**Background**

Builders of packaging, handling and converting machines need a compact servo motor for belt, pinion and coupling drives. It runs from a servo inverter in a separate cabinet. An electric-motor works will make 6,000 a year; its presses free only one blank per stroke.

**Goals**

- 2.8 kW: 7.5 Nm continuously at 3,525 rpm, and 29 Nm peak.
- Torque ripple of at most 5 % peak to peak at rated load.
- The shaft end carries 770 N radially at its middle and 350 N axially toward the motor. The bearings last 20,000 h under both at rated speed.
- Connectors and position sensor can be replaced without cutting a lead or drawing the rotor.
- Each cable can leave to the front, to the rear or to its own side.

**Constraints**

- Mounting: IEC FF130 flange with a 110 mm spigot, 3.5 mm high, and four M8 bolts on a 130 mm circle, put in from the motor's side.
- Shaft end: 19 mm k6 by 40 mm, with a 6 x 6 x 32 mm key and an M6 centre thread.
- Room: 130 mm wide, 120 mm above the shaft axis and 220 mm behind the mounting face, with connectors in any position but without cable plugs.
- Mass: at most 11 kg.
- Cooling: no fan, in air of 40 °C, on a metal plate 270 mm square.
- Protection: IP54.
- Supply: 325 V at the motor, 5.7 A rated and 24 A peak. Phase order U, V, W turns the shaft clockwise seen from the drive end (IEC 60034-8).
- Signals: the inverter reads a 10 V, 4 kHz resolver and a winding temperature circuit, which needs safe separation from the winding (IEC 61800-5-1).
- Cables: M23 plugs, six-pole for power and twelve-pole for signals.
- No holding brake is needed.

## Design

## Torque from a short air gap

1. **Size of the rotor.** The rotor is 58.4 mm over its magnets and 84 mm long. The 29 Nm peak is 29 / 0.0292 = 993 N at that radius, spread over π × 58.4 × 84 = 15,400 mm², or 0.064 N/mm². Rated torque needs 0.017 N/mm², a moderate value for a motor without a fan.

2. **Twelve coils, one per tooth, and eight poles.** A distributed winding has end turns that cross, and needs roughly 25 mm beyond each end of the core. The tooth coils' formers need 9 mm. The extra 32 mm would take the motor from 199 to 231 mm behind the face, past the 220 allowed. Eight poles give 4 × 3,525 / 60 = 235 Hz, so the core is of 0.5 mm M400-50A sheet, insulated by its bonding varnish.

3. **A star of teeth inside a separate yoke.** In a closed ring, a winding needle needs a lane of about 3 mm between coils. Here the wires of neighbouring coils are only 1.1 mm apart, so the lane would cost each coil about a layer. Twelve loose segments would free the slots too, but the bore's roundness would then hang on twelve joints. The teeth therefore stay one piece, tied at the bore by bridges 0.5 mm thick. Finished coils go on from outside, and the yoke slides over the dovetails with 0.03 mm of play. The price is some flux lost through the bridges and a thin joint at each tooth. Star and yoke need a strip each, as the presses free one blank per stroke.

4. **Coils.** Each has 38 turns of 1 mm wire. At 5.7 A that is 7.3 A/mm², and the cold copper loss is 12 × 5.7² × 0.174 Ω = 68 W. PPS formers carry the wire, and PPSU liners part it from the iron. A ring-shaped board links the coils in the order U, W, V. Resin fills the stator and leads heat to the housing.

5. **Magnets on the surface.** Eight rows of four NdFeB magnets sit on flats, glued and banded with 0.3 mm glass tape. At rated speed each pulls outward with 0.0127 kg × 0.0262 m × 369² = 45 N. Their R17 crown widens the magnetic gap from 0.8 mm at a pole's middle to 2.0 mm at its edges. This smooths the torque without skewing the rotor.

## Holding the stator when the aluminium grows

6. **Extruded housing between two shields.** A cast pot with one end closed saves a joint, but 1 degree of draft over 126 mm leaves 2.2 mm a side to bore away. A sawn 6063-T6 extrusion has a constant section, and brings the grooves, the tie-bolt ways and the bolt reliefs with it. The reliefs run the whole length, so the M8 bolts go in from behind.

7. **Shrink fit plus pins.** The yoke is 0.1 mm oversize in the 106 mm bore. Aluminium outgrows steel by about 11 µm/m per kelvin, so the grip is gone 0.1 / (106 × 0.000011) = 86 K above room temperature. Two 5 mm pins therefore stand in a notch of the yoke. At peak torque each carries about 278 N, or 14 MPa in shear.

8. **Tie bolts.** Four M5 bolts, tightened to 4 Nm, give about 4 / (0.2 × 0.005) = 4 kN each. With friction of 0.1 at 59 mm radius the joints hold 94 Nm against the 29 Nm peak, so the dowels only clock the shields. Each washer presses on its seat with 4,000 / 54.8 mm² = 73 MPa cold, and more when the body is hot. The shields are therefore A356, gravity die-cast and heat-treated to T6. The lightly loaded cover is pressure die-cast in A380.

## Belt pull and thrust

9. **Front bearing 6305, rear 6204.** The load acts 36.5 mm in front of the front bearing's middle, and the bearings are 124.5 mm apart. The rear one takes 770 × 36.5 / 124.5 = 226 N and the front one 996 N. With the thrust, the front bearing's equivalent load is 0.56 × 996 + 2 × 350 = 1,258 N. A catalogue rating of about 22.5 kN then gives some 27,000 h. A 6205, rated at about 14 kN, gives about 6,500 h and loses.

10. **Front located, rear floating.** Thrust passes from a snap ring on the shaft through the front bearing to the shield's shoulder. A circlip and a picked shim hold the outer ring from the front. The seat's 0.03 mm grip fades after about 45 K of warming, so retaining compound backs it. The rear ring slides under a 130 N wave spring, and an O-ring keeps it from creeping round.

11. **Shaft in C45.** At the grinding relief beside the keyway, 18.6 mm across, bending gives 24 MPa and torsion 23 MPa, together about 47 MPa before notch effects. Tripled for notches it is 141 MPa; C45 bears about 250 in alternating bending.

## Signals and cables at the rear

12. **Resolver behind the rear bearing.** Under the cover it can be reached, set to zero and replaced with the rotor in place. Its seat is bored in line with the bearing's.

13. **Two swivelling M23 receptacles on a raised pad.** Each turns through 270 degrees. Their leads end in three latched plugs and an earth lug, so nothing is cut in service except cable ties.

14. **Temperature.** A KTY sensor and two 150 °C thermistors lie on the coils, one per phase, in series. They are double-sleeved for 4 kV.

15. **Sealing.** O-rings close both shields, the cover and the receptacles. At the shaft, the bearing's own seal does the work. Four M3 holes in the spigot face take an optional shaft seal.

## Making

- Laminations: stamped, stacked and bonded.
- Formers: injection-moulded. Liners: die-cut and folded. Label: die-cut. Link board: etched.
- Housing: extruded, sawn, bored, and reamed for pins.
- Shields: gravity die-cast, turned, drilled and tapped, with the rear one's pad milled. Cover: pressure die-cast, turned and drilled.
- Shaft: turned, milled and ground. Balancing discs and resolver spacer: turned.
- Bought: magnets, bearings, resolver, receptacles, plugs, sensors, seals and fasteners.

## Assembly

1. Wind the coils on their formers, fold the liners on, push the coils on the star and slide the yoke over.
2. Lay the sensors, then fit and solder the board.
3. Warm the housing to 150 °C, drop the winding in over the pins and pot it.
4. Warm the first disc, the core and the second disc on to the shaft. Glue and band the magnets, balance, and press on the rear bearing.
5. Fit the front bearing, shim and circlip in the front shield. Press the rotor through and fit the snap ring.
6. Hold the shaft between centres against the magnets' pull, and run the stator over it on guide rods.
7. Fit the rear shield, tie bolts, spacer and resolver.
8. Fit the wired receptacles, earth lug and plugs. Tie the leads, then close the cover.

## Check against the brief

| Target | Verdict |
|---|---|
| 7.5 Nm at 5.7 A, 29 Nm at 24 A | To be tested; estimates are 7.9 and 31.4 Nm. Back-EMF takes 7.9 × 369 / (√3 × 5.7) = 295 V of the 325; the inductive drop has to be worked out |
| Ripple 5 % | To be tested; estimate under 3 % |
| 770 N, 350 N, 20,000 h | To be tested; fatigue life is about 27,000 h, grease life is open, to be worked out at the bearing's temperature |
| Flange and shaft end | Met: spigot 110 j6 x 3.5 mm, four 10 mm holes on 130 mm; shaft 19 k6 x 40 mm, key 6 x 6 x 32 mm, M6 |
| 130 mm wide | Met, 116 mm |
| 120 mm above axis | Met, 104 mm |
| 220 mm behind face | Met, 199 mm with the power connector turned nearly rearward |
| 11 kg | Met, 9.5 kg |
| 40 °C, no fan | To be tested; winding estimated at 132 °C, with class F resin |
| IP54 | To be tested |
| Phase order | Met by the board's links: U, V, W clockwise from the drive end |
| Safe separation | To be tested at 4 kV |
| Inverter signals, M23 plugs | Met: 10 V, 4 kHz resolver, sensor circuit, six and twelve poles |
| Cable directions | Met: 270 degrees take in front, rear and own side |
| Service | Met: leads unplug, the resolver comes out rearward |
| 6,000 a year, one blank per stroke | One blank: met, with a strip for each lamination. Volume: press time for 3 × 168 × 6,000 = 3.0 million strokes has to be worked out |
| No brake | Met; the shaft turns freely without power |

Weak spots still open:

- The rated torque estimate has only 5 % in hand; if the test falls short, the core must grow longer.
- Hot tie-bolt seats reach an estimated 140 MPa, against a yield of about 185; preload after heat cycles is to be tested.
- One elbow can strike the other if turned toward it; stops at straight front and rear would prevent it, but aren't in the model yet.
- Without the optional shaft seal, the front relies on the bearing's seal alone; if that fails at IP54, the shaft seal must become standard.

design.py (build123d, millimetres) builds the pieces and their assembly, and ends with product, the parts list, where each made piece names the folder of its shop programs. Its other words: bodies: what moves as one, the first standing still; joins: how the copies of a body hold; joints: a tree, each at 0 in the pose drawn; after: joints that move first; holds_by: the pair that keeps a setting, or hand, or load; flexible: thin and springy; cables: drawn only; order: each copy with the way it comes from, and how far; show: about six seconds of the product at work; stands: false if it is held, hung or bolted down; mounted: what a wall, door or bench holds; in_place: wound, tied or threaded where it sits; yearly: how many are made in a year; spec: the ratings, loads, sizes and flows of such a product; drives: what moves each axis; tools: tool points with their payload. Part 1 of 2:

FILE: design.py
"""Synchronous servo motor, frame 116: 8 poles, 12 tooth coils, resolver, no brake.

Pieces on the motor's axis have Z along it, toward the rear, and Y up.
A station is a distance behind the mounting face.
"""
from collections import namedtuple
from functools import cache
from math import atan, cos, degrees, radians, sin, sqrt, tan

from build123d import *


# Flange, IEC 60072 FF130
FRAME = 116
FLANGE_T = 9
FLANGE_CORNER_D = 160
SPIGOT_D, SPIGOT_H, SPIGOT_EDGE = 110, 3.5, 1  # j6
BOLT_CIRCLE, BOLT_HOLE = 130, 10
SEAL_HOLE_CIRCLE = 85  # four M3 for the optional shaft seal
SEAL_HOLE_DEPTH = 6

# Stations
FRONT_JOINT = 18
FRONT_BEARING_AT = 8
STACK_FROM, STACK = 40, 84
STACK_MID, STACK_TO = STACK_FROM + STACK / 2, STACK_FROM + STACK
REAR_BEARING_AT = 134
REAR_JOINT = 144
RESOLVER_AT = 154
COVER_JOINT, LENGTH = 181, 188

# Body outline
RELIEF_R = 8.5  # room for an M8 head behind each bolt hole
RIBBED_W = 60
GROOVE_W, GROOVE_DEPTH, GROOVES_AT = 2, 4, (19, 24)
RIB_TIP_R = 0.6
LOBE_R = 4
PAD_W, PAD_TOP = 70, 63.5
LABEL_W, LABEL_L, LABEL_R, LABEL_T, LABEL_AT = 30, 80, 2, 0.2, 70

# Joints of the body
REGISTER_D, STATOR_D = 104, 106
REGISTER_L, REGISTER_WALL, REGISTER_PLAY = 5.5, 3.5, 0.04
CORD, RING_GROOVE_W, RING_GROOVE_DEPTH = 1.5, 2.1, 1.15
RING_AT = 2.6  # from the joint face
LEAD_IN = 0.5
LOBE_NEAR, LOBE_FAR = 30, 51
CORNERS = ((1, 1), (-1, 1), (-1, -1), (1, -1))
TIE_SPOTS = [(x * LOBE_NEAR, y * LOBE_FAR) for x, y in CORNERS]
COVER_SPOTS = [(x * LOBE_FAR, y * 26) for x, y in CORNERS]
TIE_L, TIE_HOLE, TIE_HEAD_HOLE, TIE_GRIP = 168, 5.5, 10.5, 11
TIE_WASHER_BORE, TIE_WASHER_D, TIE_WASHER_T = 5.3, 10, 1  # ISO 7089
TIE_SEAT = FRONT_JOINT - TIE_GRIP + TIE_L - TIE_WASHER_T
TIE_THREAD = 13
TIE_WAY = 6  # as extruded
RAW_BORE, FRONT_REGISTER_L = 102, 7
BORE_RIBS, BORE_RIB_W, BORE_RIB_H, BORE_RIB_R = 8, 4, 1.5, 0.5
DOWEL_SPOT = (LOBE_FAR, -LOBE_NEAR)  # one at each end of the housing clocks the shields
DOWEL_D, DOWEL_L, DOWEL_PROUD, DOWEL_HOLE, DOWEL_EDGE = 4, 10, 4, 4.1, 0.3  # m6, in H7 in the housing
DOWEL_SEAT_DEPTH, DOWEL_HOLE_DEPTH = 7.5, 5
STATOR_PIN_D, STATOR_PIN_L, STATOR_PIN_PROUD = 5, 6, 1.5  # m6 in H7; they stand into the bore from below and key the yoke
STATOR_PINS_AT = (STACK_FROM + 12, STACK_TO - 12)

# Castings
STOCK, COVER_STOCK = 1.2, 0.6  # the shields are gravity die castings, the cover is a pressure die casting
PAD_STOCK = 2
DRAFT, CORE_DRAFT = 1, 2
CAST_R, FOOT_R = 1.5, 0.8
FRONT_FLOOR, FRONT_HUB_D, FRONT_HUB_TO, FRONT_SHOULDER_D = 8, 70, 28, 55
FRONT_HUB_WEB = 12  # the hub is cast shut, as a seat for its riser, and bored open
WEB_T, RIB_T, TAPPED_RIB_T, RIB_TOP = 6, 3, 7, 16
REAR_HUB_D, RESOLVER_HUB_D = 55, 45
RIB_ANGLES = range(30, 360, 60)
WINDOW_ANGLES, WINDOW_R, WINDOW_W, WINDOW_L = (180, 0), 38.5, 13, 24  # for the phase socket and the sensor socket
EARTH_ANGLE, EARTH_R, EARTH_BOSS_D, EARTH_TOP, EARTH_THREAD = 210, 41, 10, 17, 9
COVER_WALL, COVER_HOLE, COVER_HEAD_HOLE, COVER_SEAT, COVER_THREAD = 4, 4.5, 8, 2.8, 11
PRY_W, PRY_H, PRY_FROM = 8, 1.5, 54

# Bearings; the lands are the diameters between which the seal lies
Bearing = namedtuple("Bearing", "bore outside width inner_land outer_land edge ball balls")
FRONT_BEARING = Bearing(25, 62, 17, 35, 50, 1.1, 11, 7)  # 6305
REAR_BEARING = Bearing(20, 47, 14, 28.6, 39, 1, 8, 8)  # 6204
SEAL_T, SEAL_SUNK = 1.5, 0.3
BEARING_GRIP = 0.01  # k5 on the shaft
FRONT_SEAT_GRIP = 0.03  # P6, with retaining compound; the bearing has C4 play for it
FRONT_SEAT_D = FRONT_BEARING.outside - FRONT_SEAT_GRIP
FLOAT_PLAY = 0.02  # H7
CLIP_GROOVE_D, CLIP_GROOVE_W, CLIP_T = 65, 2.15, 2  # DIN 472
SHIM_BORE, SHIM_T = 50, 0.5  # DIN 988, picked from 0.3 to 0.7 so that the outer ring has no end play
CLIP_AT = FRONT_BEARING_AT - SHIM_T - CLIP_T
CREEP_RING_AT = REAR_BEARING_AT + 3  # an O-ring keeps the floating ring from creeping round
SNAP_WIRE, SNAP_AT = 2, FRONT_BEARING_AT - 0.75  # DIN 7993 A, against the corner radius of the inner ring
SPRING_ROOM = 2
SPRING_BORE, SPRING_W, SPRING_T, SPRING_WAVES = 39, 3.8, 0.46, 4

# Shaft end DIN 748 with centre hole DIN 332 D and key DIN 6885 A
SHAFT_D, SHAFT_L, SHAFT_OVER = 19, 40, 0.01  # k6
CENTRE_MOUTH, CENTRE_THREAD = 9, 16
KEY_W, KEY_L, KEY_FROM, KEYWAY_DEPTH = 6, 32, 4, 3.5  # on the underside
KEYWAY_W = KEY_W - 0.02  # P9

# Rotor
COLLAR_D, CORE_SEAT_D, REAR_SHOULDER_D = 34, 30, 26
CORE_GRIP, DISC_GRIP = 0.02, 0.06  # core and discs go on at 150 C, without force; the aluminium discs keep 0.025 when hot
DISC_BORE = CORE_SEAT_D + CORE_GRIP - DISC_GRIP
CORE_GROOVE_W, CORE_GROOVE_DEPTH = 4, 1.7  # a nose in each lamination runs in it
RESOLVER_GROOVE_W, RESOLVER_GROOVE_DEPTH = 3, 1.2  # and one in the resolver's rotor in this
NOSE_PLAY, NOSE_CLEAR = 0.05, 0.2
POLES, CORE_FLAT, CORE_D = 8, 24, 53
MAGNET_W, MAGNET_D, MAGNETS_IN_ROW = 18.8, 58.4, 4
MAGNET_CROWN = 17  # the gap widens toward a pole's edges: torque ripple is under 3 % at rated load, without skew
MAGNET_PITCH, MAGNET_PLAY = STACK / MAGNETS_IN_ROW, 0.2
MAGNET_L = MAGNET_PITCH - MAGNET_PLAY
BAND_T, DISC_T, DISC_EDGE = 0.3, 4, 0.4
NUT_D, NUT_PITCH, NUT_T, NUT_AF = 12, 1, 6, 18
SHAFT_TO, REAR_CENTRE_D = 179, 4
UNDERCUT_W, UNDERCUT_DEPTH = 1.5, 0.2

# Stator
CORE_STEEL, SHEET = "electrical steel M400-50A", 0.5  # EN 10106
LAYERS = round(STACK / SHEET)
TEETH, BORE_D = 12, 60
SHRINK = 0.1  # on the diameter, with retaining compound; the two stator pins carry the torque at any heat
YOKE_NOTCH_W, YOKE_NOTCH_DEPTH = STATOR_PIN_D + 0.1, STATOR_PIN_PROUD + 0.2
TIP_FLAT, YOKE_FLAT, TOOTH_W = 31, 46.8, 10
NOTCH_W, BRIDGE = 4, 0.5
DOVETAIL_NECK, DOVETAIL_W, DOVETAIL_H = 6, 7.5, 2
DOVETAIL_PLAY = 0.03  # all round, filled with epoxy
ENTRY_LAYERS, ENTRY_RELIEF = 2, 0.4  # the yoke's last sheets lead the dovetails in
HALF_PITCH = 180 / TEETH
TOOTH_ANGLES = [WINDOW_ANGLES[0] - 2 * HALF_PITCH * k for k in range(TEETH)]
PHASE_ORDER = "UWV"  # along these teeth, so that U, V, W turns the shaft clockwise seen from the drive end, IEC 60034-8
FORMER_WALL, FORMER_END, FORMER_FLANGE, FORMER_L, FORMER_PLAY = 0.8, 1.2, 1, STACK + 18, 0.2
FORMER_DRAFT, FORMER_R, YOKE_PLAY = 0.5, 0.3, 0.2
LINER_T, LINER_L, LINER_FROM, LINER_R = 0.2, STACK + 7, TOOTH_W / 2 + 0.3, 1
SLOT_GAP, WIRE_BOW = 0.1, 0.25  # from a liner to the slot's middle, and from the wire to the liner
TURNS, WIRE_D = 38, 1  # 1.094 over the enamel, in layers of 12, 11, 9, 5 and 1; 0.174 ohm
BLOCK_W, BLOCK_TO, BLOCK_H, WIRE_SLOT_W = 11, 50.2, 6.1, 1.4  # the former's terminal block
TERMINAL_D, TERMINAL_AT, TERMINAL_GAP, TERMINAL_SUNK, TERMINAL_L = 1.2, 48.2, 7, 4, 9
PEG_W, PEG_H, PEG_PLAY = 4, 3.5, 0.2
POTTING_FROM, POTTING_TO, POTTING_EDGE = 29, 137.5, 0.8

# Link board
BOARD_AT = STACK_MID + FORMER_L / 2
BOARD_D, BOARD_BORE, BOARD_T, BOARD_R = 102, 62, 1.6, 0.5
COIL_HOLE, PHASE_HOLE, SENSOR_HOLE = 1.6, 1.8, 2
PHASE_TAIL_D, TAIL_PAST = 1.5, 0.8  # the phase socket's solder tails

# Temperature sensors, one on a coil of each phase
SENSOR_ANGLES, SENSOR_R, SENSOR_D, SENSOR_L = (30, 150, 270), 36, 3, 8

# Leads and their inner plugs
PHASE_LEAD_D, SIGNAL_LEAD_D = 2.4, 1.1
POWER_BUNDLE_R, FEEDBACK_BUNDLE_R = 1.7, 1.3  # to the middles of the outer leads
STRAP_W, STRAP_T, STRAP_HEAD = 2.5, 1, (3.5, 4.5, 4.5)  # cable ties
# thick: the plug; height: the socket; the plug goes in by depth and stands out by grip
Link = namedtuple("Link", "poles pitch thick height depth grip lead_d")
PHASE_LINK = Link(3, 5, 5.4, 20, 10, 8, PHASE_LEAD_D)
SENSOR_LINK = Link(2, 3, 3.4, 20, 8, 6, SIGNAL_LEAD_D)
RESOLVER_LINK = Link(6, 1.5, 3, 12, 5, 6, SIGNAL_LEAD_D)
SHROUD_T, LINK_PLAY, LEAD_SUNK = 0.9, 0.1, 2
LATCH_W, LATCH_T, CATCH_H, CATCH_L = 3, 0.8, 0.6, 3
RESOLVER_LINK_ANGLE, RESOLVER_LINK_R = -30, 14

# Resolver, size 15
RESOLVER_D, RESOLVER_L, RESOLVER_ROTOR_D = 37, 17, 20
RESOLVER_PILOT, RESOLVER_FLANGE_D, RESOLVER_FLANGE_T = 12, 40, 2
CLAMP_ANGLES, CLAMP_R, CLAMP_BOSS_D, CLAMP_THREAD = (30, 150, 270), 23.2, 8, 8
CLAMP_WASHER_D, CLAMP_WASHER_T = 9, 0.8
FLANGE_PROUD = 0.2  # above the hub, so that the washers bear on the flange
SPACER_D, SPACER_EDGE = 25, 0.3

# Angled swivel receptacles, M23 x 1
PLUG_AT, PLUG_GAP = 160, 33.5
PLUG_FLANGE, PLUG_FLANGE_T, PLUG_HOLES, PLUG_COLLAR_H = 25.7, 3, 19.8, 11
PLUG_WAY_D, PLUG_WAY_DEPTH, PLUG_THREAD = 16, 21, 23
PLUG_SCREW_L, PLUG_SCREW_DEPTH = 8, 6
PLUG_RING_D = 18
POWER = dict(x=PLUG_GAP / 2, turn=50, column=22, barrel=25, height=28, blend=2, collar=(13.5, 24), mouth=38, mouth_d=21.5)
FEEDBACK = dict(x=-PLUG_GAP / 2, turn=43, column=20.5, barrel=23, height=27.5, blend=5, collar=(9.5, 13), mouth=36, mouth_d=21)
SWIVEL = 270
INSERT_D, CONTACT_FROM = 18, 10
PIN_CIRCLE_R, INNER_PIN_R = 5.8, 2.1

# Screws, by their diameter
PITCH = {3: 0.5, 4: 0.7, 5: 0.8, 6: 1}
DRILLED_PAST = {3: 1.5, 4: 2.5, 5: 2.5, 6: 5}  # the tap drill beyond the thread
CAP_HEADS = {3: (5.5, 3, 2.5), 4: (7, 4, 3), 5: (8.5, 5, 4)}  # ISO 4762: diameter, height, key
PAN_HEADS = {4: (8, 3.1)}  # ISO 7045

ON_BASE = (Align.CENTER, Align.CENTER, Align.MIN)
UNDER_TOP = (Align.CENTER, Align.CENTER, Align.MAX)
FROM_LEFT = (Align.MIN, Align.CENTER)


def polar(r, angle):
    return r * cos(radians(angle)), r * sin(radians(angle))


def turned(point, angle):
    c, s = polar(1, angle)
    return point[0] * c - point[1] * s, point[0] * s + point[1] * c


def level(z):
    return Plane.XY.offset(z)


def lathe_section(points, rounded=(), radius=FOOT_R):
    """A section of (radius, z) points, to be revolved about Z. rounded: the numbers of the corners that get a radius."""
    with BuildSketch(Plane.XZ) as section:
        Polygon(*points, align=None)
        if rounded:
            fillet([section.vertices().sort_by_distance((*points[k], 0))[0] for k in rounded], radius)
    return section.sketch


def tapped_hole(d, thread):
    """A blind hole down from z = 0: the thread at its major diameter, then the tap drill and its point."""
    core, depth = (d - PITCH[d]) / 2, thread + DRILLED_PAST[d]
    with BuildPart() as hole:
        revolve(lathe_section([(0, 0), (d / 2, 0), (d / 2, -thread), (core, -thread), (core, -depth), (0, -depth - core * tan(radians(20)))]), Axis.Z)
    return hole.part


def pin_hole(d, depth, point=118):
    """A blind hole down from z = 0, with a lead-in and the drill's point."""
    r = d / 2
    with BuildPart() as hole:
        revolve(lathe_section([(0, 0), (r + DOWEL_EDGE, 0), (r, -DOWEL_EDGE), (r, -depth), (0, -depth - r / tan(radians(point / 2)))]), Axis.Z)
    return hole.part


def register_points(bore, face, way):
    """The outside of a spigot for that bore, from its joint face to its tip, with the O-ring groove."""
    r = (bore - REGISTER_PLAY) / 2
    root = bore / 2 - RING_GROOVE_DEPTH
    near, far = RING_AT - RING_GROOVE_W / 2, RING_AT + RING_GROOVE_W / 2
    steps = [(r, 0), (r, near), (root, near), (root, far), (r, far), (r, REGISTER_L - LEAD_IN), (r - LEAD_IN, REGISTER_L)]
    return [(x, face + way * z) for x, z in steps]


def register_cut(bore, face, way):
    """All that the lathe takes from a joint face and its spigot."""
    inner, clear = bore / 2 - REGISTER_WALL - 2, face + way * (REGISTER_L + 2)
    return lathe_section([(FRAME, face), *register_points(bore, face, way), (inner, face + way * REGISTER_L), (inner, clear), (FRAME, clear)])


def cast_ring(inner, outer, face, tip):
    """A drafted ring that stands on a face of a casting, with a radius at both feet; with no inner radius, a hub."""
    lean, sunk = abs(tip - face) * tan(radians(CORE_DRAFT)), face + (0.3 if tip < face else -0.3)
    outside = [(outer, tip), (outer + lean, face), (outer + lean + 1, face), (outer + lean + 1, sunk)]
    if not inner:
        return lathe_section([*outside, (0, sunk), (0, tip)], rounded=[1])
    return lathe_section([*outside, (inner - lean - 1, sunk), (inner - lean - 1, face), (inner - lean, face), (inner, tip)], rounded=[1, 6])


def cast_boss(d, face, tip):
    with BuildPart() as boss:
        revolve(cast_ring(0, d / 2, face, tip), Axis.Z)
    return boss.part


def spigot_blank(bore, face, way, stock=STOCK):
    return cast_ring(bore / 2 - REGISTER_WALL, bore / 2 + stock, face, face + way * REGISTER_L)


# ---------------------------------------------------------------- body

BOLT_AT = BOLT_CIRCLE / 2 / sqrt(2)
LOBE_EDGE = BOLT_AT - RELIEF_R
LOBE_SWING = sqrt((FRAME / 2) ** 2 + (RIBBED_W / 2) ** 2)


def ribbed_cuts(grow=0.0):
    """What the ribbed outline lacks of the square: bolt reliefs with bevelled lobes, and grooves."""
    edge, past, bevel = LOBE_EDGE - grow, FRAME / 2 + 3, (FRAME + RIBBED_W) / 2 - grow * sqrt(2)
    with BuildSketch() as corner:
        Polygon((edge, edge), (bevel - edge, edge), (past, bevel - past), (past, past), (bevel - past, past), (edge, bevel - edge), align=None)
        fillet(corner.vertices().sort_by_distance((0, 0, 0))[0], RELIEF_R + grow)
    with BuildSketch() as side:
        add(corner.sketch)
        with Locations(*[(FRAME / 2, way * y) for y in GROOVES_AT for way in (1, -1)]):
            SlotOverall(2 * (GROOVE_DEPTH + grow), GROOVE_W + 2 * grow)
    with BuildSketch() as cuts:
        with PolarLocations(0, 4):
            add(side.sketch)
    return cuts.sketch


def housing_profile():
    with BuildSketch() as profile:
        Rectangle(FRAME, FRAME)
        add(ribbed_cuts(), mode=Mode.SUBTRACT)
        fillet(profile.vertices().filter_by(lambda v: max(abs(v.X), abs(v.Y)) > FRAME / 2 - 0.01), RIB_TIP_R)
    return profile.sketch


def lobed_outline(inset=0.0, pad_top=None):
    """The outline of rear shield and cover: bevelled at the sides like the housing, with full lobes round the tie screws."""
    across, lobe = FRAME - 2 * inset, 2 * (LOBE_EDGE - inset)
    with BuildSketch() as outline:
        Rectangle(across, lobe)
        chamfer(outline.vertices(), LOBE_EDGE - RIBBED_W / 2)
        fillet(outline.vertices(), LOBE_R - inset)
        RectangleRounded(lobe, across, LOBE_R - inset)
        fillet(outline.vertices().sort_by_distance((0, 0, 0))[:4], RELIEF_R + inset)
        if pad_top:
            Rectangle(PAD_W, pad_top, align=(Align.CENTER, Align.MIN))
    return outline.sketch


FRONT_SHOULDER = FRONT_BEARING_AT + FRONT_BEARING.width
POCKET_R = REGISTER_D / 2 - REGISTER_WALL - 1.4


def front_shield_casting():
    """The die parts at the mounting face."""
    neck_to, face, lean = FRONT_JOINT + STOCK, -SPIGOT_H - STOCK, tan(radians(CORE_DRAFT))
    shoulder, floor = FRONT_SHOULDER_D / 2, face + FRONT_HUB_WEB
    with BuildSketch(level(neck_to)) as pockets:
        Circle(POCKET_R)
        Circle(FRONT_HUB_D / 2 + 1.5, mode=Mode.SUBTRACT)
        with PolarLocations(0, 4):
            Rectangle(FRAME, RIB_T, align=FROM_LEFT, mode=Mode.SUBTRACT)
        with PolarLocations(0, 4, 45):
            Rectangle(FRAME, TAPPED_RIB_T, align=FROM_LEFT, mode=Mode.SUBTRACT)
        fillet(pockets.vertices(), 2 * CAST_R)
    with BuildPart() as cores:
        extrude(pockets.sketch, FRONT_FLOOR - neck_to, taper=CORE_DRAFT)
        fillet(cores.edges().group_by(Axis.Z)[0], CAST_R)
    with BuildPart() as reliefs:
        with BuildSketch(level(neck_to)):
            add(ribbed_cuts(grow=0.2))
        extrude(amount=FLANGE_T - neck_to, taper=DRAFT)
        fillet(reliefs.edges().group_by(Axis.Z)[0], FOOT_R)
    with BuildPart() as shield:
        with BuildSketch(level(-STOCK)):
            Rectangle(FRAME, FRAME)
            Circle(FLANGE_CORNER_D / 2, mode=Mode.INTERSECT)
        extrude(amount=neck_to + STOCK, taper=DRAFT)
        add(reliefs.part, mode=Mode.SUBTRACT)
        revolve(cast_ring(0, SPIGOT_D / 2 + STOCK, -STOCK, face), Axis.Z)
        revolve(spigot_blank(REGISTER_D, neck_to, 1), Axis.Z)
        revolve(cast_ring(0, FRONT_HUB_D / 2, neck_to, FRONT_HUB_TO), Axis.Z)
        add(cores.part, mode=Mode.SUBTRACT)
        revolve(lathe_section([(0, floor), (shoulder - (FRONT_HUB_TO - floor) * lean, floor), (shoulder, FRONT_HUB_TO), (0, FRONT_HUB_TO)], rounded=[1], radius=2 * CAST_R),
                Axis.Z, mode=Mode.SUBTRACT)
    return shield.part


def make_front_shield():
    seat, groove, groove_to = FRONT_SEAT_D / 2, CLIP_GROOVE_D / 2, CLIP_AT + CLIP_GROOVE_W
    with BuildPart() as shield:
        add(front_shield_casting())
        # mounting face, spigot, circlip groove and bearing seat
        revolve(lathe_section([(0, -10), (FRAME, -10), (FRAME, 0), (SPIGOT_D / 2, 0), (SPIGOT_D / 2, SPIGOT_EDGE - SPIGOT_H),
                               (SPIGOT_D / 2 - SPIGOT_EDGE, -SPIGOT_H), (seat + LEAD_IN, -SPIGOT_H), (seat, LEAD_IN - SPIGOT_H), (seat, CLIP_AT),
                               (groove, CLIP_AT), (groove, groove_to), (seat, groove_to), (seat, FRONT_SHOULDER), (0, FRONT_SHOULDER)]),
                Axis.Z, mode=Mode.SUBTRACT)
        revolve(register_cut(REGISTER_D, FRONT_JOINT, 1), Axis.Z, mode=Mode.SUBTRACT)
        with PolarLocations(BOLT_CIRCLE / 2, 4, 45):
            Hole(BOLT_HOLE / 2)
        with Locations(Plane((0, 0, -SPIGOT_H), z_dir=(0, 0, -1))), PolarLocations(SEAL_HOLE_CIRCLE / 2, 4, 45):
            add(tapped_hole(3, SEAL_HOLE_DEPTH), mode=Mode.SUBTRACT)
        with Locations(level(FRONT_JOINT)), Locations(*TIE_SPOTS):
            add(tapped_hole(5, TIE_THREAD), mode=Mode.SUBTRACT)
        with Locations((*DOWEL_SPOT, FRONT_JOINT)):
            add(pin_hole(DOWEL_HOLE, DOWEL_HOLE_DEPTH, 140), mode=Mode.SUBTRACT)
    return shield.part


HOUSING_L = REAR_JOINT - FRONT_JOINT
HOUSING_SHOULDER = STACK_FROM - FRONT_JOINT


def housing_bore():
    """The bore as extruded. Its ribs stay in front of the stator, where they key the potting."""
    tip = RAW_BORE / 2 - BORE_RIB_H
    with BuildSketch() as bore:
        Circle(RAW_BORE / 2)
        with PolarLocations(tip, BORE_RIBS, 180 / BORE_RIBS):
            RectangleRounded(3 * BORE_RIB_H, BORE_RIB_W, BORE_RIB_R, align=FROM_LEFT, mode=Mode.SUBTRACT)
    return bore.sketch


def make_housing():
    front, rear = REGISTER_D / 2, STATOR_D / 2
    with BuildPart() as housing:
        with BuildSketch():
            add(housing_profile())
            add(housing_bore(), mode=Mode.SUBTRACT)
            with Locations(*TIE_SPOTS):
                Circle(TIE_WAY / 2, mode=Mode.SUBTRACT)
        extrude(amount=HOUSING_L)
        revolve(lathe_section([(0, 0), (front + LEAD_IN, 0), (front, 2 * LEAD_IN), (front, FRONT_REGISTER_L), (0, FRONT_REGISTER_L)]), Axis.Z, mode=Mode.SUBTRACT)
        # the stator is shrunk in from the rear, against the shoulder
        revolve(lathe_section([(0, HOUSING_SHOULDER), (rear, HOUSING_SHOULDER), (rear, HOUSING_L - 2 * LEAD_IN), (rear + LEAD_IN, HOUSING_L), (0, HOUSING_L)]),
                Axis.Z, mode=Mode.SUBTRACT)
        with Locations(Plane((*DOWEL_SPOT, 0), z_dir=(0, 0, -1)), Plane((*DOWEL_SPOT, HOUSING_L))):
            add(pin_hole(DOWEL_D, DOWEL_SEAT_DEPTH), mode=Mode.SUBTRACT)
        with Locations(*[Plane((0, -FRAME / 2, station - FRONT_JOINT), z_dir=(0, -1, 0)) for station in STATOR_PINS_AT]):
            add(pin_hole(STATOR_PIN_D, STATOR_PIN_L), mode=Mode.SUBTRACT)
    return housing.part


REAR_L = COVER_JOINT - REAR_JOINT
REAR_HUB_FROM = REAR_BEARING_AT - REAR_JOINT - 1
SPRING_SEAT = REAR_BEARING_AT + REAR_BEARING.width + SPRING_ROOM - REAR_JOINT
RESOLVER_SEAT = RESOLVER_AT + RESOLVER_PILOT - REAR_JOINT
REAR_HUB_TO = RESOLVER_SEAT + RESOLVER_FLANGE_T - FLANGE_PROUD
CLAMP_SPOTS, EARTH_SPOT = [polar(CLAMP_R, angle) for angle in CLAMP_ANGLES], polar(EARTH_R, EARTH_ANGLE)
RESOLVER_RECESS_R = RESOLVER_FLANGE_D / 2 + 0.5
HUB_FACE_R = CLAMP_R + CLAMP_BOSS_D
MOUTH_FROM = REAR_L - REGISTER_L - 1
PLUG_SCREW_SPOTS = [(x * PLUG_HOLES / 2, y * PLUG_HOLES / 2) for x, y in CORNERS]
PAD_PLANE = Plane((0, PAD_TOP, PLUG_AT - REAR_JOINT), x_dir=(-1, 0, 0), z_dir=(0, 1, 0))


def rear_room():
    """The core of the rear shield: the room round the resolver's hub, its ribs and bosses."""
    top, hub_to, lean = REAR_L + STOCK, REAR_HUB_TO + STOCK, tan(radians(CORE_DRAFT))
    wall, hub = REGISTER_D / 2 - STOCK, RESOLVER_HUB_D / 2
    foot = RIB_T / 2 + (RIB_TOP - WEB_T) * lean
    with BuildPart() as rib:
        with BuildSketch(Plane.YZ.offset(hub - 2)) as section:
            half = [(RIB_T / 2, RIB_TOP), (foot, WEB_T), (foot + 2, WEB_T), (foot + 2, WEB_T - 1)]
            Polygon(*half, *[(-y, z) for y, z in reversed(half)], align=None)
            fillet(section.vertices().filter_by(lambda v: abs(v.X) < foot + 1), FOOT_R)
        extrude(amount=wall - hub + 3)
    with BuildPart() as room:
        revolve(lathe_section([(0, top), (wall, top), (wall - (top - WEB_T) * tan(radians(DRAFT + 0.5)), WEB_T), (REAR_HUB_D / 2 + 0.5, WEB_T),
                               (hub + (hub_to - RIB_TOP + 3) * lean, RIB_TOP - 3), (hub, hub_to), (0, hub_to)], rounded=[2, 3, 4], radius=CAST_R), Axis.Z)
        with Locations(*[Rot(0, 0, angle) for angle in RIB_ANGLES]):
            add(rib.part, mode=Mode.SUBTRACT)
        with Locations(*CLAMP_SPOTS):
            add(cast_boss(CLAMP_BOSS_D, WEB_T, hub_to), mode=Mode.SUBTRACT)
        with Locations(EARTH_SPOT):
            add(cast_boss(EARTH_BOSS_D, WEB_T, EARTH_TOP + STOCK), mode=Mode.SUBTRACT)
    return room.part


def rear_shield_casting():
    """Lobed shell with the connector pad, a web with two windows for the stator's sockets, and the hub. The die parts at the front joint face."""
    top, hub_from, hub_to, floor = REAR_L + STOCK, REAR_HUB_FROM - STOCK, REAR_HUB_TO + STOCK, SPRING_SEAT - STOCK
    seat, bore, lean = REAR_BEARING.outside / 2 - STOCK, RESOLVER_D / 2 - STOCK, tan(radians(CORE_DRAFT))
    with BuildPart() as shield:
        with BuildSketch(level(-STOCK)):
            add(lobed_outline(pad_top=PAD_TOP + PAD_STOCK))
        extrude(amount=top + STOCK, taper=DRAFT)
        revolve(spigot_blank(STATOR_D, -STOCK, -1), Axis.Z)
        revolve(cast_ring(0, REAR_HUB_D / 2, -STOCK, hub_from), Axis.Z)
        add(rear_room(), mode=Mode.SUBTRACT)
        revolve(lathe_section([(0, hub_from), (seat, hub_from), (seat - (floor - hub_from) * lean, floor), (bore - (hub_to - floor) * lean, floor),
                               (bore, hub_to), (0, hub_to)], rounded=[2]), Axis.Z, mode=Mode.SUBTRACT)
        with BuildSketch(level(WEB_T)):
            with Locations(*[Location(polar(WINDOW_R, angle), angle + 90) for angle in WINDOW_ANGLES]):
                SlotOverall(WINDOW_L, WINDOW_W)
        extrude(amount=-WEB_T - STOCK, taper=2 * CORE_DRAFT, mode=Mode.SUBTRACT)
    return shield.part


def make_rear_shield():
    seat, bore, recess = (REAR_BEARING.outside + FLOAT_PLAY) / 2, (RESOLVER_D + FLOAT_PLAY) / 2, RESOLVER_RECESS_R
    mouth, hub = REGISTER_D / 2, HUB_FACE_R
    with BuildPart() as shield:
        add(rear_shield_casting())
        revolve(register_cut(STATOR_D, 0, -1), Axis.Z, mode=Mode.SUBTRACT)
        # bearing seat and resolver seat in line, hub face, cover register and rear face
        revolve(lathe_section([(0, REAR_HUB_FROM - 2), (hub, REAR_HUB_FROM - 2), (hub, REAR_HUB_FROM), (seat + LEAD_IN, REAR_HUB_FROM),
                               (seat, REAR_HUB_FROM + LEAD_IN), (seat, SPRING_SEAT), (bore, SPRING_SEAT), (bore, RESOLVER_SEAT - LEAD_IN),
                               (bore + LEAD_IN, RESOLVER_SEAT), (recess, RESOLVER_SEAT), (recess, REAR_HUB_TO), (hub, REAR_HUB_TO), (hub, MOUTH_FROM),
                               (mouth, MOUTH_FROM), (mouth, REAR_L - 2 * LEAD_IN), (mouth + LEAD_IN, REAR_L), (FRAME, REAR_L), (FRAME, REAR_L + 2),
                               (0, REAR_L + 2)]), Axis.Z, mode=Mode.SUBTRACT)
        with Locations(level(CREEP_RING_AT - REAR_JOINT)):
            Cylinder(REAR_BEARING.outside / 2 + RING_GROOVE_DEPTH, RING_GROOVE_W, mode=Mode.SUBTRACT)
        with Locations(Plane((*DOWEL_SPOT, 0), z_dir=(0, 0, -1))):
            add(pin_hole(DOWEL_HOLE, DOWEL_HOLE_DEPTH), mode=Mode.SUBTRACT)
        with Locations(level(REAR_L)):
            with Locations(*TIE_SPOTS):
                CounterBoreHole(TIE_HOLE / 2, TIE_HEAD_HOLE / 2, COVER_JOINT - TIE_SEAT)
            with Locations(*COVER_SPOTS):
                add(tapped_hole(4, COVER_THREAD), mode=Mode.SUBTRACT)
        with Locations(level(REAR_HUB_TO)), Locations(*CLAMP_SPOTS):
            add(tapped_hole(3, CLAMP_THREAD), mode=Mode.SUBTRACT)
        with Locations((*EARTH_SPOT, EARTH_TOP)):
            Cylinder(EARTH_BOSS_D / 2 + 1, 2, align=ON_BASE, mode=Mode.SUBTRACT)
            add(tapped_hole(4, EARTH_THREAD), mode=Mode.SUBTRACT)
        # connector pad
        with Locations(PAD_PLANE):
            Box(FRAME, FRAME, 3, align=ON_BASE, mode=Mode.SUBTRACT)
            with GridLocations(PLUG_GAP, 0, 2, 1):
                Cylinder(PLUG_WAY_D / 2, PLUG_WAY_DEPTH, align=UNDER_TOP, mode=Mode.SUBTRACT)
                with Locations(*PLUG_SCREW_SPOTS):
                    add(tapped_hole(3, PLUG_SCREW_DEPTH), mode=Mode.SUBTRACT)
    return shield.part


COVER_T = LENGTH - COVER_JOINT


def pry_notches():
    """A screwdriver's seat on each side, outside the seal, to lift the cover off its O-ring."""
    with BuildPart() as notches:
        with BuildSketch(level(-COVER_STOCK)):
            with PolarLocations(PRY_FROM, 2):
                RectangleRounded(PRY_W, PRY_W + 0.4, 1, align=FROM_LEFT)
        extrude(amount=PRY_H + COVER_STOCK, taper=5)
    return notches.part


def rear_cover_casting():
    """A lobed lid with a spigot and a dished, ribbed inside. The die parts at the joint face."""
    with BuildSketch(level(-COVER_STOCK)) as pockets:
        Circle(POCKET_R)
        Circle(NUT_AF, mode=Mode.SUBTRACT)
        with PolarLocations(0, 6, 30):
            Rectangle(FRAME, RIB_T - 0.5, align=FROM_LEFT, mode=Mode.SUBTRACT)
        fillet(pockets.vertices(), 2 * CAST_R)
        Circle(NUT_AF - RIB_T + 0.5)
    with BuildPart() as cores:
        extrude(pockets.sketch, COVER_T - COVER_WALL + COVER_STOCK, taper=2 * CORE_DRAFT)
        fillet(cores.edges().group_by(Axis.Z)[-1], CAST_R)
    with BuildPart() as cover:
        with BuildSketch(level(-COVER_STOCK)):
            add(lobed_outline(inset=REAR_L * tan(radians(DRAFT))))
        extrude(amount=COVER_T + COVER_STOCK, taper=CORE_DRAFT)
        fillet(cover.edges().group_by(Axis.Z)[-1], 1)
        revolve(spigot_blank(REGISTER_D, -COVER_STOCK, -1, COVER_STOCK), Axis.Z)
        add([cores.part, pry_notches()], mode=Mode.SUBTRACT)
    return cover.part


def make_rear_cover():
    with BuildPart() as cover:
        add(rear_cover_casting())
        revolve(register_cut(REGISTER_D, 0, -1), Axis.Z, mode=Mode.SUBTRACT)
        with Locations(level(COVER_T)), Locations(*COVER_SPOTS):
            CounterBoreHole(COVER_HOLE / 2, COVER_HEAD_HOLE / 2, COVER_T - COVER_SEAT)
    return cover.part


def make_label():
    with BuildPart() as label:
        with BuildSketch():
            RectangleRounded(LABEL_W, LABEL_L, LABEL_R)
        extrude(amount=LABEL_T)
    return label.part


# ---------------------------------------------------------------- rotor

REAR_SEAT_TO = REAR_BEARING_AT + REAR_BEARING.width - 0.5
NUT_AT = RESOLVER_AT + RESOLVER_L
# Diameter and stations of each step, from the drive end
SHAFT_STEPS = [
    (SHAFT_D + SHAFT_OVER, -SHAFT_L, 0),
    (FRONT_BEARING.bore + BEARING_GRIP, 0, FRONT_SHOULDER),
    (COLLAR_D, FRONT_SHOULDER, STACK_FROM - DISC_T),
    (CORE_SEAT_D + CORE_GRIP, STACK_FROM - DISC_T, STACK_TO + DISC_T + 1),
    (REAR_SHOULDER_D, STACK_TO + DISC_T + 1, REAR_BEARING_AT),
    (REAR_BEARING.bore + BEARING_GRIP, REAR_BEARING_AT, REAR_SEAT_TO),
    (NUT_D, REAR_SEAT_TO, SHAFT_TO),
]
KEY_MID = KEY_FROM + KEY_L / 2 - SHAFT_L
THREAD_FROM = NUT_AT - 2
# Grinding reliefs before the shoulders: diameter of the seat, and the relief's front station
RELIEFS = [(SHAFT_D, -UNDERCUT_W), (FRONT_BEARING.bore, FRONT_SHOULDER - UNDERCUT_W), (CORE_SEAT_D, STACK_FROM - DISC_T), (REAR_BEARING.bore, REAR_BEARING_AT), (NUT_D, REAR_SEAT_TO)]
# Grooves that clock core and resolver to the keyway: width, radius of the floor, and the stations of the two ends' centres
NOSE_GROOVES = [(CORE_GROOVE_W, CORE_SEAT_D / 2 - CORE_GROOVE_DEPTH, STACK_FROM, STACK_TO + DISC_T + 1),
                (RESOLVER_GROOVE_W, NUT_D / 2 - RESOLVER_GROOVE_DEPTH, RESOLVER_AT, SHAFT_TO + 1)]


def shaft_points():
    """The shaft's outline as (radius, station), with a lead-in on every step."""
    points = []
    for d, start, end in SHAFT_STEPS:
        r = d / 2
        points += [(r - LEAD_IN, start), (r, start + LEAD_IN)] if start <= FRONT_SHOULDER else [(r, start)]
        points += [(r, end - LEAD_IN), (r - LEAD_IN, end)] if end > FRONT_SHOULDER else [(r, end)]
    return points


def make_shaft():
    with BuildPart() as shaft:
        revolve(lathe_section([(0, -SHAFT_L), *shaft_points(), (0, SHAFT_TO)]), Axis.Z)
        with Locations(Plane((0, 0, -SHAFT_L), z_dir=(0, 0, -1))):
            add(tapped_hole(6, CENTRE_THREAD), mode=Mode.SUBTRACT)
            Cone(0, CENTRE_MOUTH / 2, CENTRE_MOUTH / 2 / tan(radians(30)), align=UNDER_TOP, mode=Mode.SUBTRACT)
        with Locations(level(SHAFT_TO)):
            Cone(0, REAR_CENTRE_D / 2, REAR_CENTRE_D / 2 / tan(radians(30)), align=UNDER_TOP, mode=Mode.SUBTRACT)
        with Locations(level(SNAP_AT)):
            Torus(FRONT_BEARING.bore / 2, SNAP_WIRE / 2, mode=Mode.SUBTRACT)
        for d, station in RELIEFS:
            with Locations(level(station)):
                add(ring(d - 2 * UNDERCUT_DEPTH, d + 1, UNDERCUT_W), mode=Mode.SUBTRACT)
        with BuildSketch(Plane((0, KEYWAY_DEPTH - SHAFT_D / 2, KEY_MID), x_dir=(0, 0, 1), z_dir=(0, -1, 0))):
            SlotOverall(KEY_L, KEYWAY_W)
        extrude(amount=KEY_W, mode=Mode.SUBTRACT)
        for width, floor, start, end in NOSE_GROOVES:
            with BuildSketch(Plane((0, -floor, (start + end) / 2), x_dir=(0, 0, 1), z_dir=(0, -1, 0))):
                SlotCenterToCenter(end - start, width)
            extrude(amount=width, mode=Mode.SUBTRACT)
    return shaft.part


def make_key():
    with BuildPart() as key:
        with BuildSketch():
            SlotOverall(KEY_L, KEY_W)
        extrude(amount=KEY_W)
        chamfer(key.edges().filter_by(Plane.XY), 0.3)
    return key.part


MAGNET_SEAT_W = MAGNET_W + 0.2


def nosed_bore(bore, groove):
    """A bore with a nose for that groove of the shaft."""
    width, floor = groove[:2]
    with BuildSketch() as hole:
        Circle(bore / 2)
        with Locations((0, -floor - NOSE_CLEAR)):
            Rectangle(width - NOSE_PLAY, width, align=(Align.CENTER, Align.MAX), mode=Mode.SUBTRACT)
    return hole.sketch


def make_rotor_lamination():
    """Eight flats for the magnets, with ridges between them."""
    with BuildPart() as lamination:
        with BuildSketch():
            Circle(CORE_D / 2)
            with PolarLocations(CORE_FLAT, POLES):
                Rectangle(5, MAGNET_SEAT_W, align=FROM_LEFT, mode=Mode.SUBTRACT)
            add(nosed_bore(CORE_SEAT_D, NOSE_GROOVES[0]), mode=Mode.SUBTRACT)
        extrude(amount=SHEET)
    return lamination.part


CROWN_CENTRE = MAGNET_D / 2 - MAGNET_CROWN


def make_magnet():
    with BuildPart() as magnet:
        with BuildSketch():
            with Locations((CROWN_CENTRE, 0)):
                Circle(MAGNET_CROWN)
            with Locations((CORE_FLAT, 0)):
                Rectangle(MAGNET_CROWN, MAGNET_W, align=FROM_LEFT, mode=Mode.INTERSECT)
        extrude(amount=MAGNET_L)
    return magnet.part


def ring(bore, outside, width, edge=0.0):
    with BuildPart() as part:
        with BuildSketch():
            Circle(outside / 2)
            Circle(bore / 2, mode=Mode.SUBTRACT)
        extrude(amount=width)
        if edge:
            chamfer(part.edges().filter_by(GeomType.CIRCLE), edge)
    return part.part


def make_rotor_band():
    """Taut tape: it lies on the magnets' crowns and runs straight between them."""
    with BuildPart() as band:
        for reach, mode in ((MAGNET_CROWN + BAND_T, Mode.ADD), (MAGNET_CROWN, Mode.SUBTRACT)):
            with BuildSketch():
                RegularPolygon(CROWN_CENTRE, POLES)
                offset(amount=reach)
            extrude(amount=STACK, mode=mode)
    return band.part


def make_balancing_disc():
    """Each rotor is balanced by drilling into its two discs; those holes are left out."""
    return ring(DISC_BORE, MAGNET_D, DISC_T, DISC_EDGE)


SPACER_FROM = REAR_BEARING_AT + REAR_BEARING.width
SPACER_BORE, SPACER_L = NUT_D + 0.1, RESOLVER_AT - SPACER_FROM


def make_resolver_spacer():
    return ring(SPACER_BORE, SPACER_D, SPACER_L, SPACER_EDGE)


# ---------------------------------------------------------------- stator


def round_the_teeth(points):
    """One tooth's corners, given on its +Y side from its middle outward, mirrored and repeated."""
    tooth = [(x, -y) for x, y in reversed(points)] + points
    return [turned(point, 2 * HALF_PITCH * k) for k in range(TEETH) for point in tooth]


DOVETAIL = [(YOKE_FLAT + DOVETAIL_H, DOVETAIL_W / 2), (YOKE_FLAT, DOVETAIL_NECK / 2)]
NOTCH_ROOT = BORE_D / 2 + BRIDGE
NOTCH_MOUTH = TIP_FLAT / cos(radians(HALF_PITCH)) - NOTCH_W / 2 * tan(radians(HALF_PITCH))


def star_corners():
    """The dovetails and their shoulders stand back from the yoke by their play."""
    notch = [turned((r, -NOTCH_W / 2), HALF_PITCH) for r in (NOTCH_MOUTH, NOTCH_ROOT)]
    ends = [(x - DOVETAIL_PLAY, y - DOVETAIL_PLAY * 1.5) for x, y in DOVETAIL]
    return round_the_teeth([*ends, (YOKE_FLAT - DOVETAIL_PLAY, TOOTH_W / 2), (TIP_FLAT, TOOTH_W / 2), *notch])


def yoke_corners(relief=0):
    (top, wide), (foot, neck) = DOVETAIL
    socket = [(top + relief, wide + relief), (foot + relief, neck + relief)]
    tooth = [(x, -y) for x, y in reversed(socket)] + socket + [(foot + relief, (foot + relief) * tan(radians(HALF_PITCH)))]
    return [turned(point, 2 * HALF_PITCH * k) for k in range(TEETH) for point in tooth]


def make_tooth_lamination():
    """Twelve teeth, tied at the bore by bridges that saturate."""
    with BuildPart() as lamination:
        with BuildSketch():
            Polygon(*star_corners(), align=None)
            Circle(BORE_D / 2, mode=Mode.SUBTRACT)
        extrude(amount=SHEET)
    return lamination.part


YOKE_NOTCH_ROOT = STATOR_D / 2 - YOKE_NOTCH_DEPTH


def yoke_sheet(relief):
    """The ring that closes the slots and takes the teeth's dovetails, with a notch for the stator pins."""
    with BuildPart() as lamination:
        with BuildSketch():
            Circle((STATOR_D + SHRINK) / 2)
            Polygon(*yoke_corners(relief), align=None, mode=Mode.SUBTRACT)
            with Locations((YOKE_NOTCH_ROOT, 0)):
                Rectangle(2 * YOKE_NOTCH_DEPTH, YOKE_NOTCH_W, align=FROM_LEFT, mode=Mode.SUBTRACT)
        extrude(amount=SHEET)
    return lamination.part


def make_yoke_lamination():
    return yoke_sheet(0)


def make_entry_lamination():
    return yoke_sheet(ENTRY_RELIEF)


FORMER_FROM, FORMER_TO = TIP_FLAT + LINER_T, YOKE_FLAT - YOKE_PLAY - LINER_T
COIL_FROM, COIL_TO = FORMER_FROM + FORMER_FLANGE, FORMER_TO - FORMER_FLANGE
WINDOW_SIZE = (TOOTH_W + FORMER_PLAY, STACK + FORMER_PLAY + 2 * FORMER_R)
TUBE_SIZE = (WINDOW_SIZE[0] + 2 * FORMER_WALL + 0.3, WINDOW_SIZE[1] + 2 * FORMER_END)
TUBE_R = 1.5
TUBE_CROWN = TUBE_SIZE[1] / 2 + TUBE_SIZE[0] / 2 * tan(radians(2 * FORMER_DRAFT))
BLOCK_TOP = STACK / 2 + BLOCK_H
TERMINALS = [(TERMINAL_AT, way * TERMINAL_GAP / 2) for way in (1, -1)]  # start, finish
# Slots through the outer flange, by their middle and floor: the start passes under all layers, the finish over them
WIRE_SLOTS = [(0, TUBE_CROWN + FORMER_R), (TERMINALS[1][1], BLOCK_TOP)]


def flange_edge(x):
    """How far a flange reaches toward the slot's middle, at the distance x from the axis."""
    return x * tan(radians(HALF_PITCH)) - (SLOT_GAP + LINER_T) / cos(radians(HALF_PITCH))


def coil_build(x):
    return flange_edge(x) - WIRE_BOW - TUBE_SIZE[0] / 2


def wound_section(grow=0.0):
    """The outline over both flanges of a former, round which the liners are folded."""
    with BuildSketch() as section:
        Polygon(*[(x, way * flange_edge(x)) for x, way in ((FORMER_FROM, -1), (FORMER_TO, -1), (FORMER_TO, 1), (FORMER_FROM, 1))], align=None)
        fillet(section.vertices(), FORMER_R)
        if grow:
            offset(amount=grow)
    return section.sketch


def across_tooth(x):
    return Plane.YZ.offset(x)


def wire_slots():
    with BuildPart() as slots:
        for y, floor in WIRE_SLOTS:
            with BuildSketch(level(floor)):
                with Locations((COIL_TO - 0.1, y)):
                    Rectangle(TERMINAL_AT + WIRE_SLOT_W / 2 - COIL_TO, WIRE_SLOT_W, align=FROM_LEFT)
            extrude(amount=FORMER_L / 2 - floor, taper=-2 * FORMER_DRAFT)
    return slots.part


@cache
def former_body():
    """Tube, flanges, terminal block and the board's peg, drafted from y = 0. X is radial, and the origin lies on the motor's axis in the middle of the stack."""
    w, h = TUBE_SIZE[0] / 2, TUBE_SIZE[1] / 2
    with BuildPart() as body:
        for x in (FORMER_FROM, COIL_TO):
            with BuildSketch(Plane.XZ):
                with Locations((x, 0)):
                    Rectangle(FORMER_FLANGE, FORMER_L, align=FROM_LEFT)
            extrude(amount=flange_edge(FORMER_TO), both=True, taper=FORMER_DRAFT)
        extrude(wound_section(), FORMER_L, both=True, mode=Mode.INTERSECT)
        with BuildSketch(across_tooth(FORMER_FROM + FORMER_FLANGE / 2)) as tube:
            Polygon((w, -h), (w, h), (0, TUBE_CROWN), (-w, h), (-w, -h), (0, -TUBE_CROWN), align=None)
            fillet(tube.vertices().filter_by(lambda v: abs(v.X) > 1), TUBE_R)
        extrude(amount=FORMER_TO - FORMER_FROM - FORMER_FLANGE)
        fillet(body.edges().filter_by(lambda e: abs(e.center().Y) < w + 0.01 and abs(e.center().Z) < TUBE_CROWN + 0.01
                                      and min(abs(e.center().X - x) for x in (COIL_FROM, COIL_TO)) < 0.2), FORMER_R)
        # the block is the yoke's stop, too
        with BuildSketch(Plane.XZ):
            with Locations((FORMER_TO - FORMER_FLANGE / 2, STACK / 2)):
                Rectangle(BLOCK_TO - FORMER_TO + FORMER_FLANGE / 2, BLOCK_H, align=Align.MIN)
        extrude(amount=BLOCK_W / 2, both=True, taper=FORMER_DRAFT)
        add(wire_slots(), mode=Mode.SUBTRACT)
        with BuildSketch(across_tooth(FORMER_FROM + 0.05)):
            with Locations((0, FORMER_L / 2)):
                half = [(PEG_W / 2, -0.5), (PEG_W / 2, BOARD_T), (PEG_W / 4, PEG_H)]
                Polygon(*half, *[(-y, z) for y, z in reversed(half)], align=None)
        extrude(amount=FORMER_FLANGE - 0.1)
    return body.part


def former_window(past=0.0):
    """The room for the tooth, wider at the end that goes on first."""
    with BuildPart() as window:
        with BuildSketch(across_tooth(FORMER_TO)):
            RectangleRounded(*WINDOW_SIZE, FORMER_R)
        extrude(amount=FORMER_FROM - FORMER_TO - past, taper=-FORMER_DRAFT)
    return window.part


def make_coil_former():
    with BuildPart() as former:
        add(former_body())
        add(former_window(), mode=Mode.SUBTRACT)
        with Locations(level(BLOCK_TOP)), Locations(*TERMINALS):
            Cylinder(TERMINAL_D / 2, TERMINAL_SUNK, align=UNDER_TOP, mode=Mode.SUBTRACT)
    return former.part


def make_terminal_pin():
    with BuildPart() as pin:
        Cylinder(TERMINAL_D / 2, TERMINAL_L, align=ON_BASE)
        chamfer(pin.edges().filter_by(GeomType.CIRCLE), 0.3)
    return pin.part

@cache
def coil_body():
    """More layers lie toward the yoke, where the slot is wider. Each end leaves by its slot and is wound twice round its pin. The turns are one solid."""
    wrap_from, (start, finish) = BLOCK_TOP + 0.05, TERMINALS
    low, high = WIRE_SLOTS[0][1] + 0.6 * WIRE_D, wrap_from + 0.6 * WIRE_D
    ends = [[(COIL_TO - 1, 0, low), (TERMINAL_AT - 0.2, 0, low), (TERMINAL_AT - 0.2, 0, high), (TERMINAL_AT - 0.2, start[1] - TERMINAL_D, high)],
            [(COIL_TO - 3, finish[1], high), (TERMINAL_AT - TERMINAL_D, finish[1], high)]]
    wide, narrow = COIL_TO + FORMER_R, COIL_FROM - FORMER_R
    with BuildPart() as turns:
        with BuildSketch():
            RectangleRounded(*[size + 2 * coil_build(wide) for size in TUBE_SIZE], TUBE_R + coil_build(wide))
        extrude(amount=wide - narrow, taper=HALF_PITCH)
    with BuildPart() as body:
        with Locations(Plane((wide, 0, 0), x_dir=(0, 1, 0), z_dir=(-1, 0, 0))):
            add(turns.part)
        for points in ends:
            with BuildLine() as way:
                FilletPolyline(*points, radius=0.6 * WIRE_D) if len(points) > 2 else Line(*points)
            with BuildSketch(Plane(points[0], z_dir=(1, 0, 0))):
                Circle(WIRE_D / 2)
            sweep(path=way.line)
        with Locations(level(wrap_from)), Locations(*TERMINALS):
            Cylinder(TERMINAL_D / 2 + WIRE_D, 2.2 * WIRE_D, align=ON_BASE)
    return body.part


def make_coil():
    with BuildPart() as coil:
        add(coil_body())
        add(former_body(), mode=Mode.SUBTRACT)
        with Locations(level(BLOCK_TOP)), Locations(*TERMINALS):
            Cylinder(TERMINAL_D / 2 + 0.02, TERMINAL_L, align=ON_BASE, mode=Mode.SUBTRACT)
    return coil.part


def make_slot_liner():
    """A channel over one side of a coil. Its legs lie behind both flanges, so that the way from wire to iron is 3.7 or more; two of them part the phases."""
    with BuildPart() as liner:
        with BuildSketch():
            add(wound_section(LINER_T))
            add(wound_section(), mode=Mode.SUBTRACT)
            with Locations((0, LINER_FROM)):
                Rectangle(STATOR_D, STATOR_D, align=Align.MIN, mode=Mode.INTERSECT)
        extrude(amount=LINER_L / 2, both=True)
        fillet(liner.edges().filter_by(Axis.X).group_by(Axis.Y)[0], LINER_R)
    return liner.part


def poles_of(link):
    """Where the contacts of a plug or socket lie along its Y."""
    return [(k - (link.poles - 1) / 2) * link.pitch for k in range(link.poles)]


COIL_PADS = [[turned(pin, angle) for pin in TERMINALS] for angle in TOOTH_ANGLES]
PHASE_PADS = [turned((WINDOW_R, y), WINDOW_ANGLES[0]) for y in reversed(poles_of(PHASE_LINK))]  # U, V, W
SENSOR_WAYS = [turned((SENSOR_R, y), WINDOW_ANGLES[1]) for y in poles_of(SENSOR_LINK)]
PEG_NOTCH_TO = COIL_FROM + BOARD_R + 0.1


def board_outline():
    with BuildSketch() as outline:
        Circle(BOARD_D / 2)
        Circle(BOARD_BORE / 2, mode=Mode.SUBTRACT)
        with PolarLocations(PEG_NOTCH_TO, TEETH, TOOTH_ANGLES[0]):
            RectangleRounded(PEG_W, PEG_W + PEG_PLAY, BOARD_R, align=(Align.MAX, Align.CENTER), mode=Mode.SUBTRACT)
    return outline.sketch


def make_link_board():
    """Links the four coils of each phase and makes the star point; its notches find the formers' pegs before the pins enter. The sensors' leads only pass through it."""
    with BuildPart() as board:
        with BuildSketch():
            add(board_outline())
            for pads, d in ((sum(COIL_PADS, []), COIL_HOLE), (PHASE_PADS, PHASE_HOLE), (SENSOR_WAYS, SENSOR_HOLE)):
                with Locations(*pads):
                    Circle(d / 2, mode=Mode.SUBTRACT)
        extrude(amount=BOARD_T)
    return board.part


SENSOR_Z = TUBE_SIZE[1] / 2 + coil_build(SENSOR_R) + SENSOR_D / 2 / cos(radians(HALF_PITCH))
SENSOR_BEND = 3 * SIGNAL_LEAD_D


def make_sensor():
    """A sleeved bead along Y, with a lead at each end; it lies on the copper of a coil's rear end."""
    with BuildPart() as sensor:
        Cylinder(SENSOR_D / 2, SENSOR_L, rotation=(90, 0, 0))
        fillet(sensor.edges().filter_by(GeomType.CIRCLE), 0.6)
    return sensor.part


def sensor_lead_room():
    """The way of the sensors' leads: once round the coil ends, and up through the board."""
    r, top = SIGNAL_LEAD_D / 2 + 0.2, FORMER_L / 2
    with BuildPart() as room:
        with Locations(level(SENSOR_Z)):
            Torus(SENSOR_R, r)
        with Locations(Rot(0, 0, WINDOW_ANGLES[1])), Locations((SENSOR_R, 0, top)):
            Box(2.4 * r, SENSOR_LINK.pitch + 2 * SENSOR_BEND, top - SENSOR_Z + 1.2 * r, align=UNDER_TOP)
    return room.part


def make_potting():
    """Resin, cast under vacuum round a mandrel: slots, coil ends, sensors, board and the sockets' feet. Where it lies inside the liners it isn't drawn."""
    front, rear, half, board = POTTING_FROM - STACK_MID, POTTING_TO - STACK_MID, STACK / 2, FORMER_L / 2
    bore = BORE_D / 2
    side = [turned((NOTCH_ROOT, -NOTCH_W / 2), HALF_PITCH), turned((NOTCH_MOUTH, -NOTCH_W / 2), HALF_PITCH), (FORMER_FROM + 1, LINER_FROM), (YOKE_FLAT, LINER_FROM)]
    slot = [*side, (YOKE_FLAT, YOKE_FLAT * tan(radians(HALF_PITCH))), *[turned((x, -y), 2 * HALF_PITCH) for x, y in reversed(side)]]
    with BuildPart() as tooth:
        extrude(wound_section(LINER_T), LINER_L / 2, both=True)
        add([former_body(), coil_body()])
        with Locations((FORMER_TO, 0, half)):
            Box(BLOCK_TO - FORMER_TO + 0.1, BLOCK_W + 0.2, 0.5, align=(Align.MIN, Align.CENTER, Align.MIN))
        with Locations(level(BLOCK_TOP - TERMINAL_SUNK)), Locations(*TERMINALS):
            Cylinder(TERMINAL_D / 2, TERMINAL_L, align=ON_BASE)
    with BuildPart() as resin:
        with BuildSketch(level(front)):
            add(housing_bore())
            Circle(bore, mode=Mode.SUBTRACT)
        extrude(amount=-half - front)
        with Locations(level(half)):
            add(ring(BORE_D, STATOR_D, rear - half))
        # lead-ins for the rotor
        chamfer(resin.edges().filter_by(GeomType.CIRCLE).filter_by(lambda e: e.radius < bore + 0.1 and e.radius > bore - 0.1 and abs(e.center().Z) > half + 1), POTTING_EDGE)
        with BuildSketch(level(-half)):
            with PolarLocations(0, TEETH):
                Polygon(*slot, align=None)
        extrude(amount=STACK)
        with BuildSketch(level(board)):
            add(board_outline())
        extrude(amount=BOARD_T, mode=Mode.SUBTRACT)
        with Locations(*[Location((*polar(SENSOR_R, angle), SENSOR_Z), angle) for angle in SENSOR_ANGLES]):
            Cylinder(SENSOR_D / 2 + 0.02, SENSOR_L, rotation=(90, 0, 0), mode=Mode.SUBTRACT)
        add(sensor_lead_room(), mode=Mode.SUBTRACT)
        for link, r, angle in zip((PHASE_LINK, SENSOR_LINK), (WINDOW_R, SENSOR_R), WINDOW_ANGLES):
            with Locations(Location((*polar(r, angle), board + BOARD_T), angle)):
                Box(*socket_size(link), link.height, align=ON_BASE, mode=Mode.SUBTRACT)
        with Locations(level(board)), Locations(*PHASE_PADS):
            Cylinder(PHASE_TAIL_D / 2, TAIL_PAST, align=UNDER_TOP, mode=Mode.SUBTRACT)
        add([tooth.part.rotate(Axis.Z, angle) for angle in TOOTH_ANGLES], mode=Mode.SUBTRACT)
    return resin.part


# ---------------------------------------------------------------- bought parts


def ball_circle(bearing):
    return (bearing.inner_land + bearing.outer_land) / 4


def make_inner_ring(bearing):
    """The balls, which run in a cage, are drawn as one with the inner ring."""
    r, land, width, edge = bearing.bore / 2, bearing.inner_land / 2, bearing.width, bearing.edge
    with BuildPart() as inner:
        revolve(lathe_section([(r, 0), (land, 0), (land, width), (r, width)], rounded=[0, 3], radius=edge), Axis.Z)
        with Locations(level(width / 2)), PolarLocations(ball_circle(bearing), bearing.balls, 90):
            Sphere(bearing.ball / 2)
    return inner.part


def make_outer_ring(bearing):
    with BuildPart() as outer:
        add(ring(bearing.outer_land, bearing.outside, bearing.width, edge=0.3))
        with Locations(level(bearing.width / 2)):
            Torus(ball_circle(bearing), bearing.ball / 2 + 0.02, mode=Mode.SUBTRACT)
    return outer.part


def make_bearing_seal(bearing):
    return ring(bearing.inner_land + 0.2, bearing.outer_land, SEAL_T)


def seal_stations(bearing, station):
    return station + SEAL_SUNK, station + bearing.width - SEAL_SUNK - SEAL_T


def make_circlip():
    """DIN 472 for a 62 bore, as it sits in its groove; the gap lies toward +X, and the lugs' backs blend into the ring."""
    outside, lug = CLIP_GROOVE_D / 2, CLIP_GROOVE_D / 2 - 6.3
    with BuildSketch() as lugs:
        Polygon(polar(lug, -38), polar(outside + 1, -52), polar(2 * outside, 0), polar(outside + 1, 52), polar(lug, 38), align=None)
        Circle(lug, mode=Mode.SUBTRACT)
        Circle(outside, mode=Mode.INTERSECT)
    with BuildPart() as clip:
        with BuildSketch() as outline:
            Circle(outside)
            with Locations((1.5, 0)):
                Circle(outside - 3.8, mode=Mode.SUBTRACT)
            add(lugs.sketch)
            fillet(outline.vertices().filter_by(lambda v: abs(v.Y) > 10 and v.X > 0 and Vector(v).length < outside - 1), 2)
            Polygon((0, 0), polar(60, -16), polar(60, 16), align=None, mode=Mode.SUBTRACT)
            with Locations(polar(29, -26), polar(29, 26)):
                Circle(1.25, mode=Mode.SUBTRACT)
        extrude(amount=CLIP_T)
    return clip.part


def make_shim():
    return ring(SHIM_BORE, FRONT_BEARING.outside - 0.1, SHIM_T)


def make_dowel(d, length):
    with BuildPart() as dowel:
        Cylinder(d / 2, length, align=ON_BASE)
        chamfer(dowel.edges().filter_by(GeomType.CIRCLE), d / 10)
    return dowel.part


def make_snap_ring():
    with BuildPart() as snap_ring:
        with BuildSketch(Plane.XZ):
            with Locations((FRONT_BEARING.bore / 2, 0)):
                Circle(SNAP_WIRE / 2)
        revolve(axis=Axis.Z, revolution_arc=346)
    return snap_ring.part
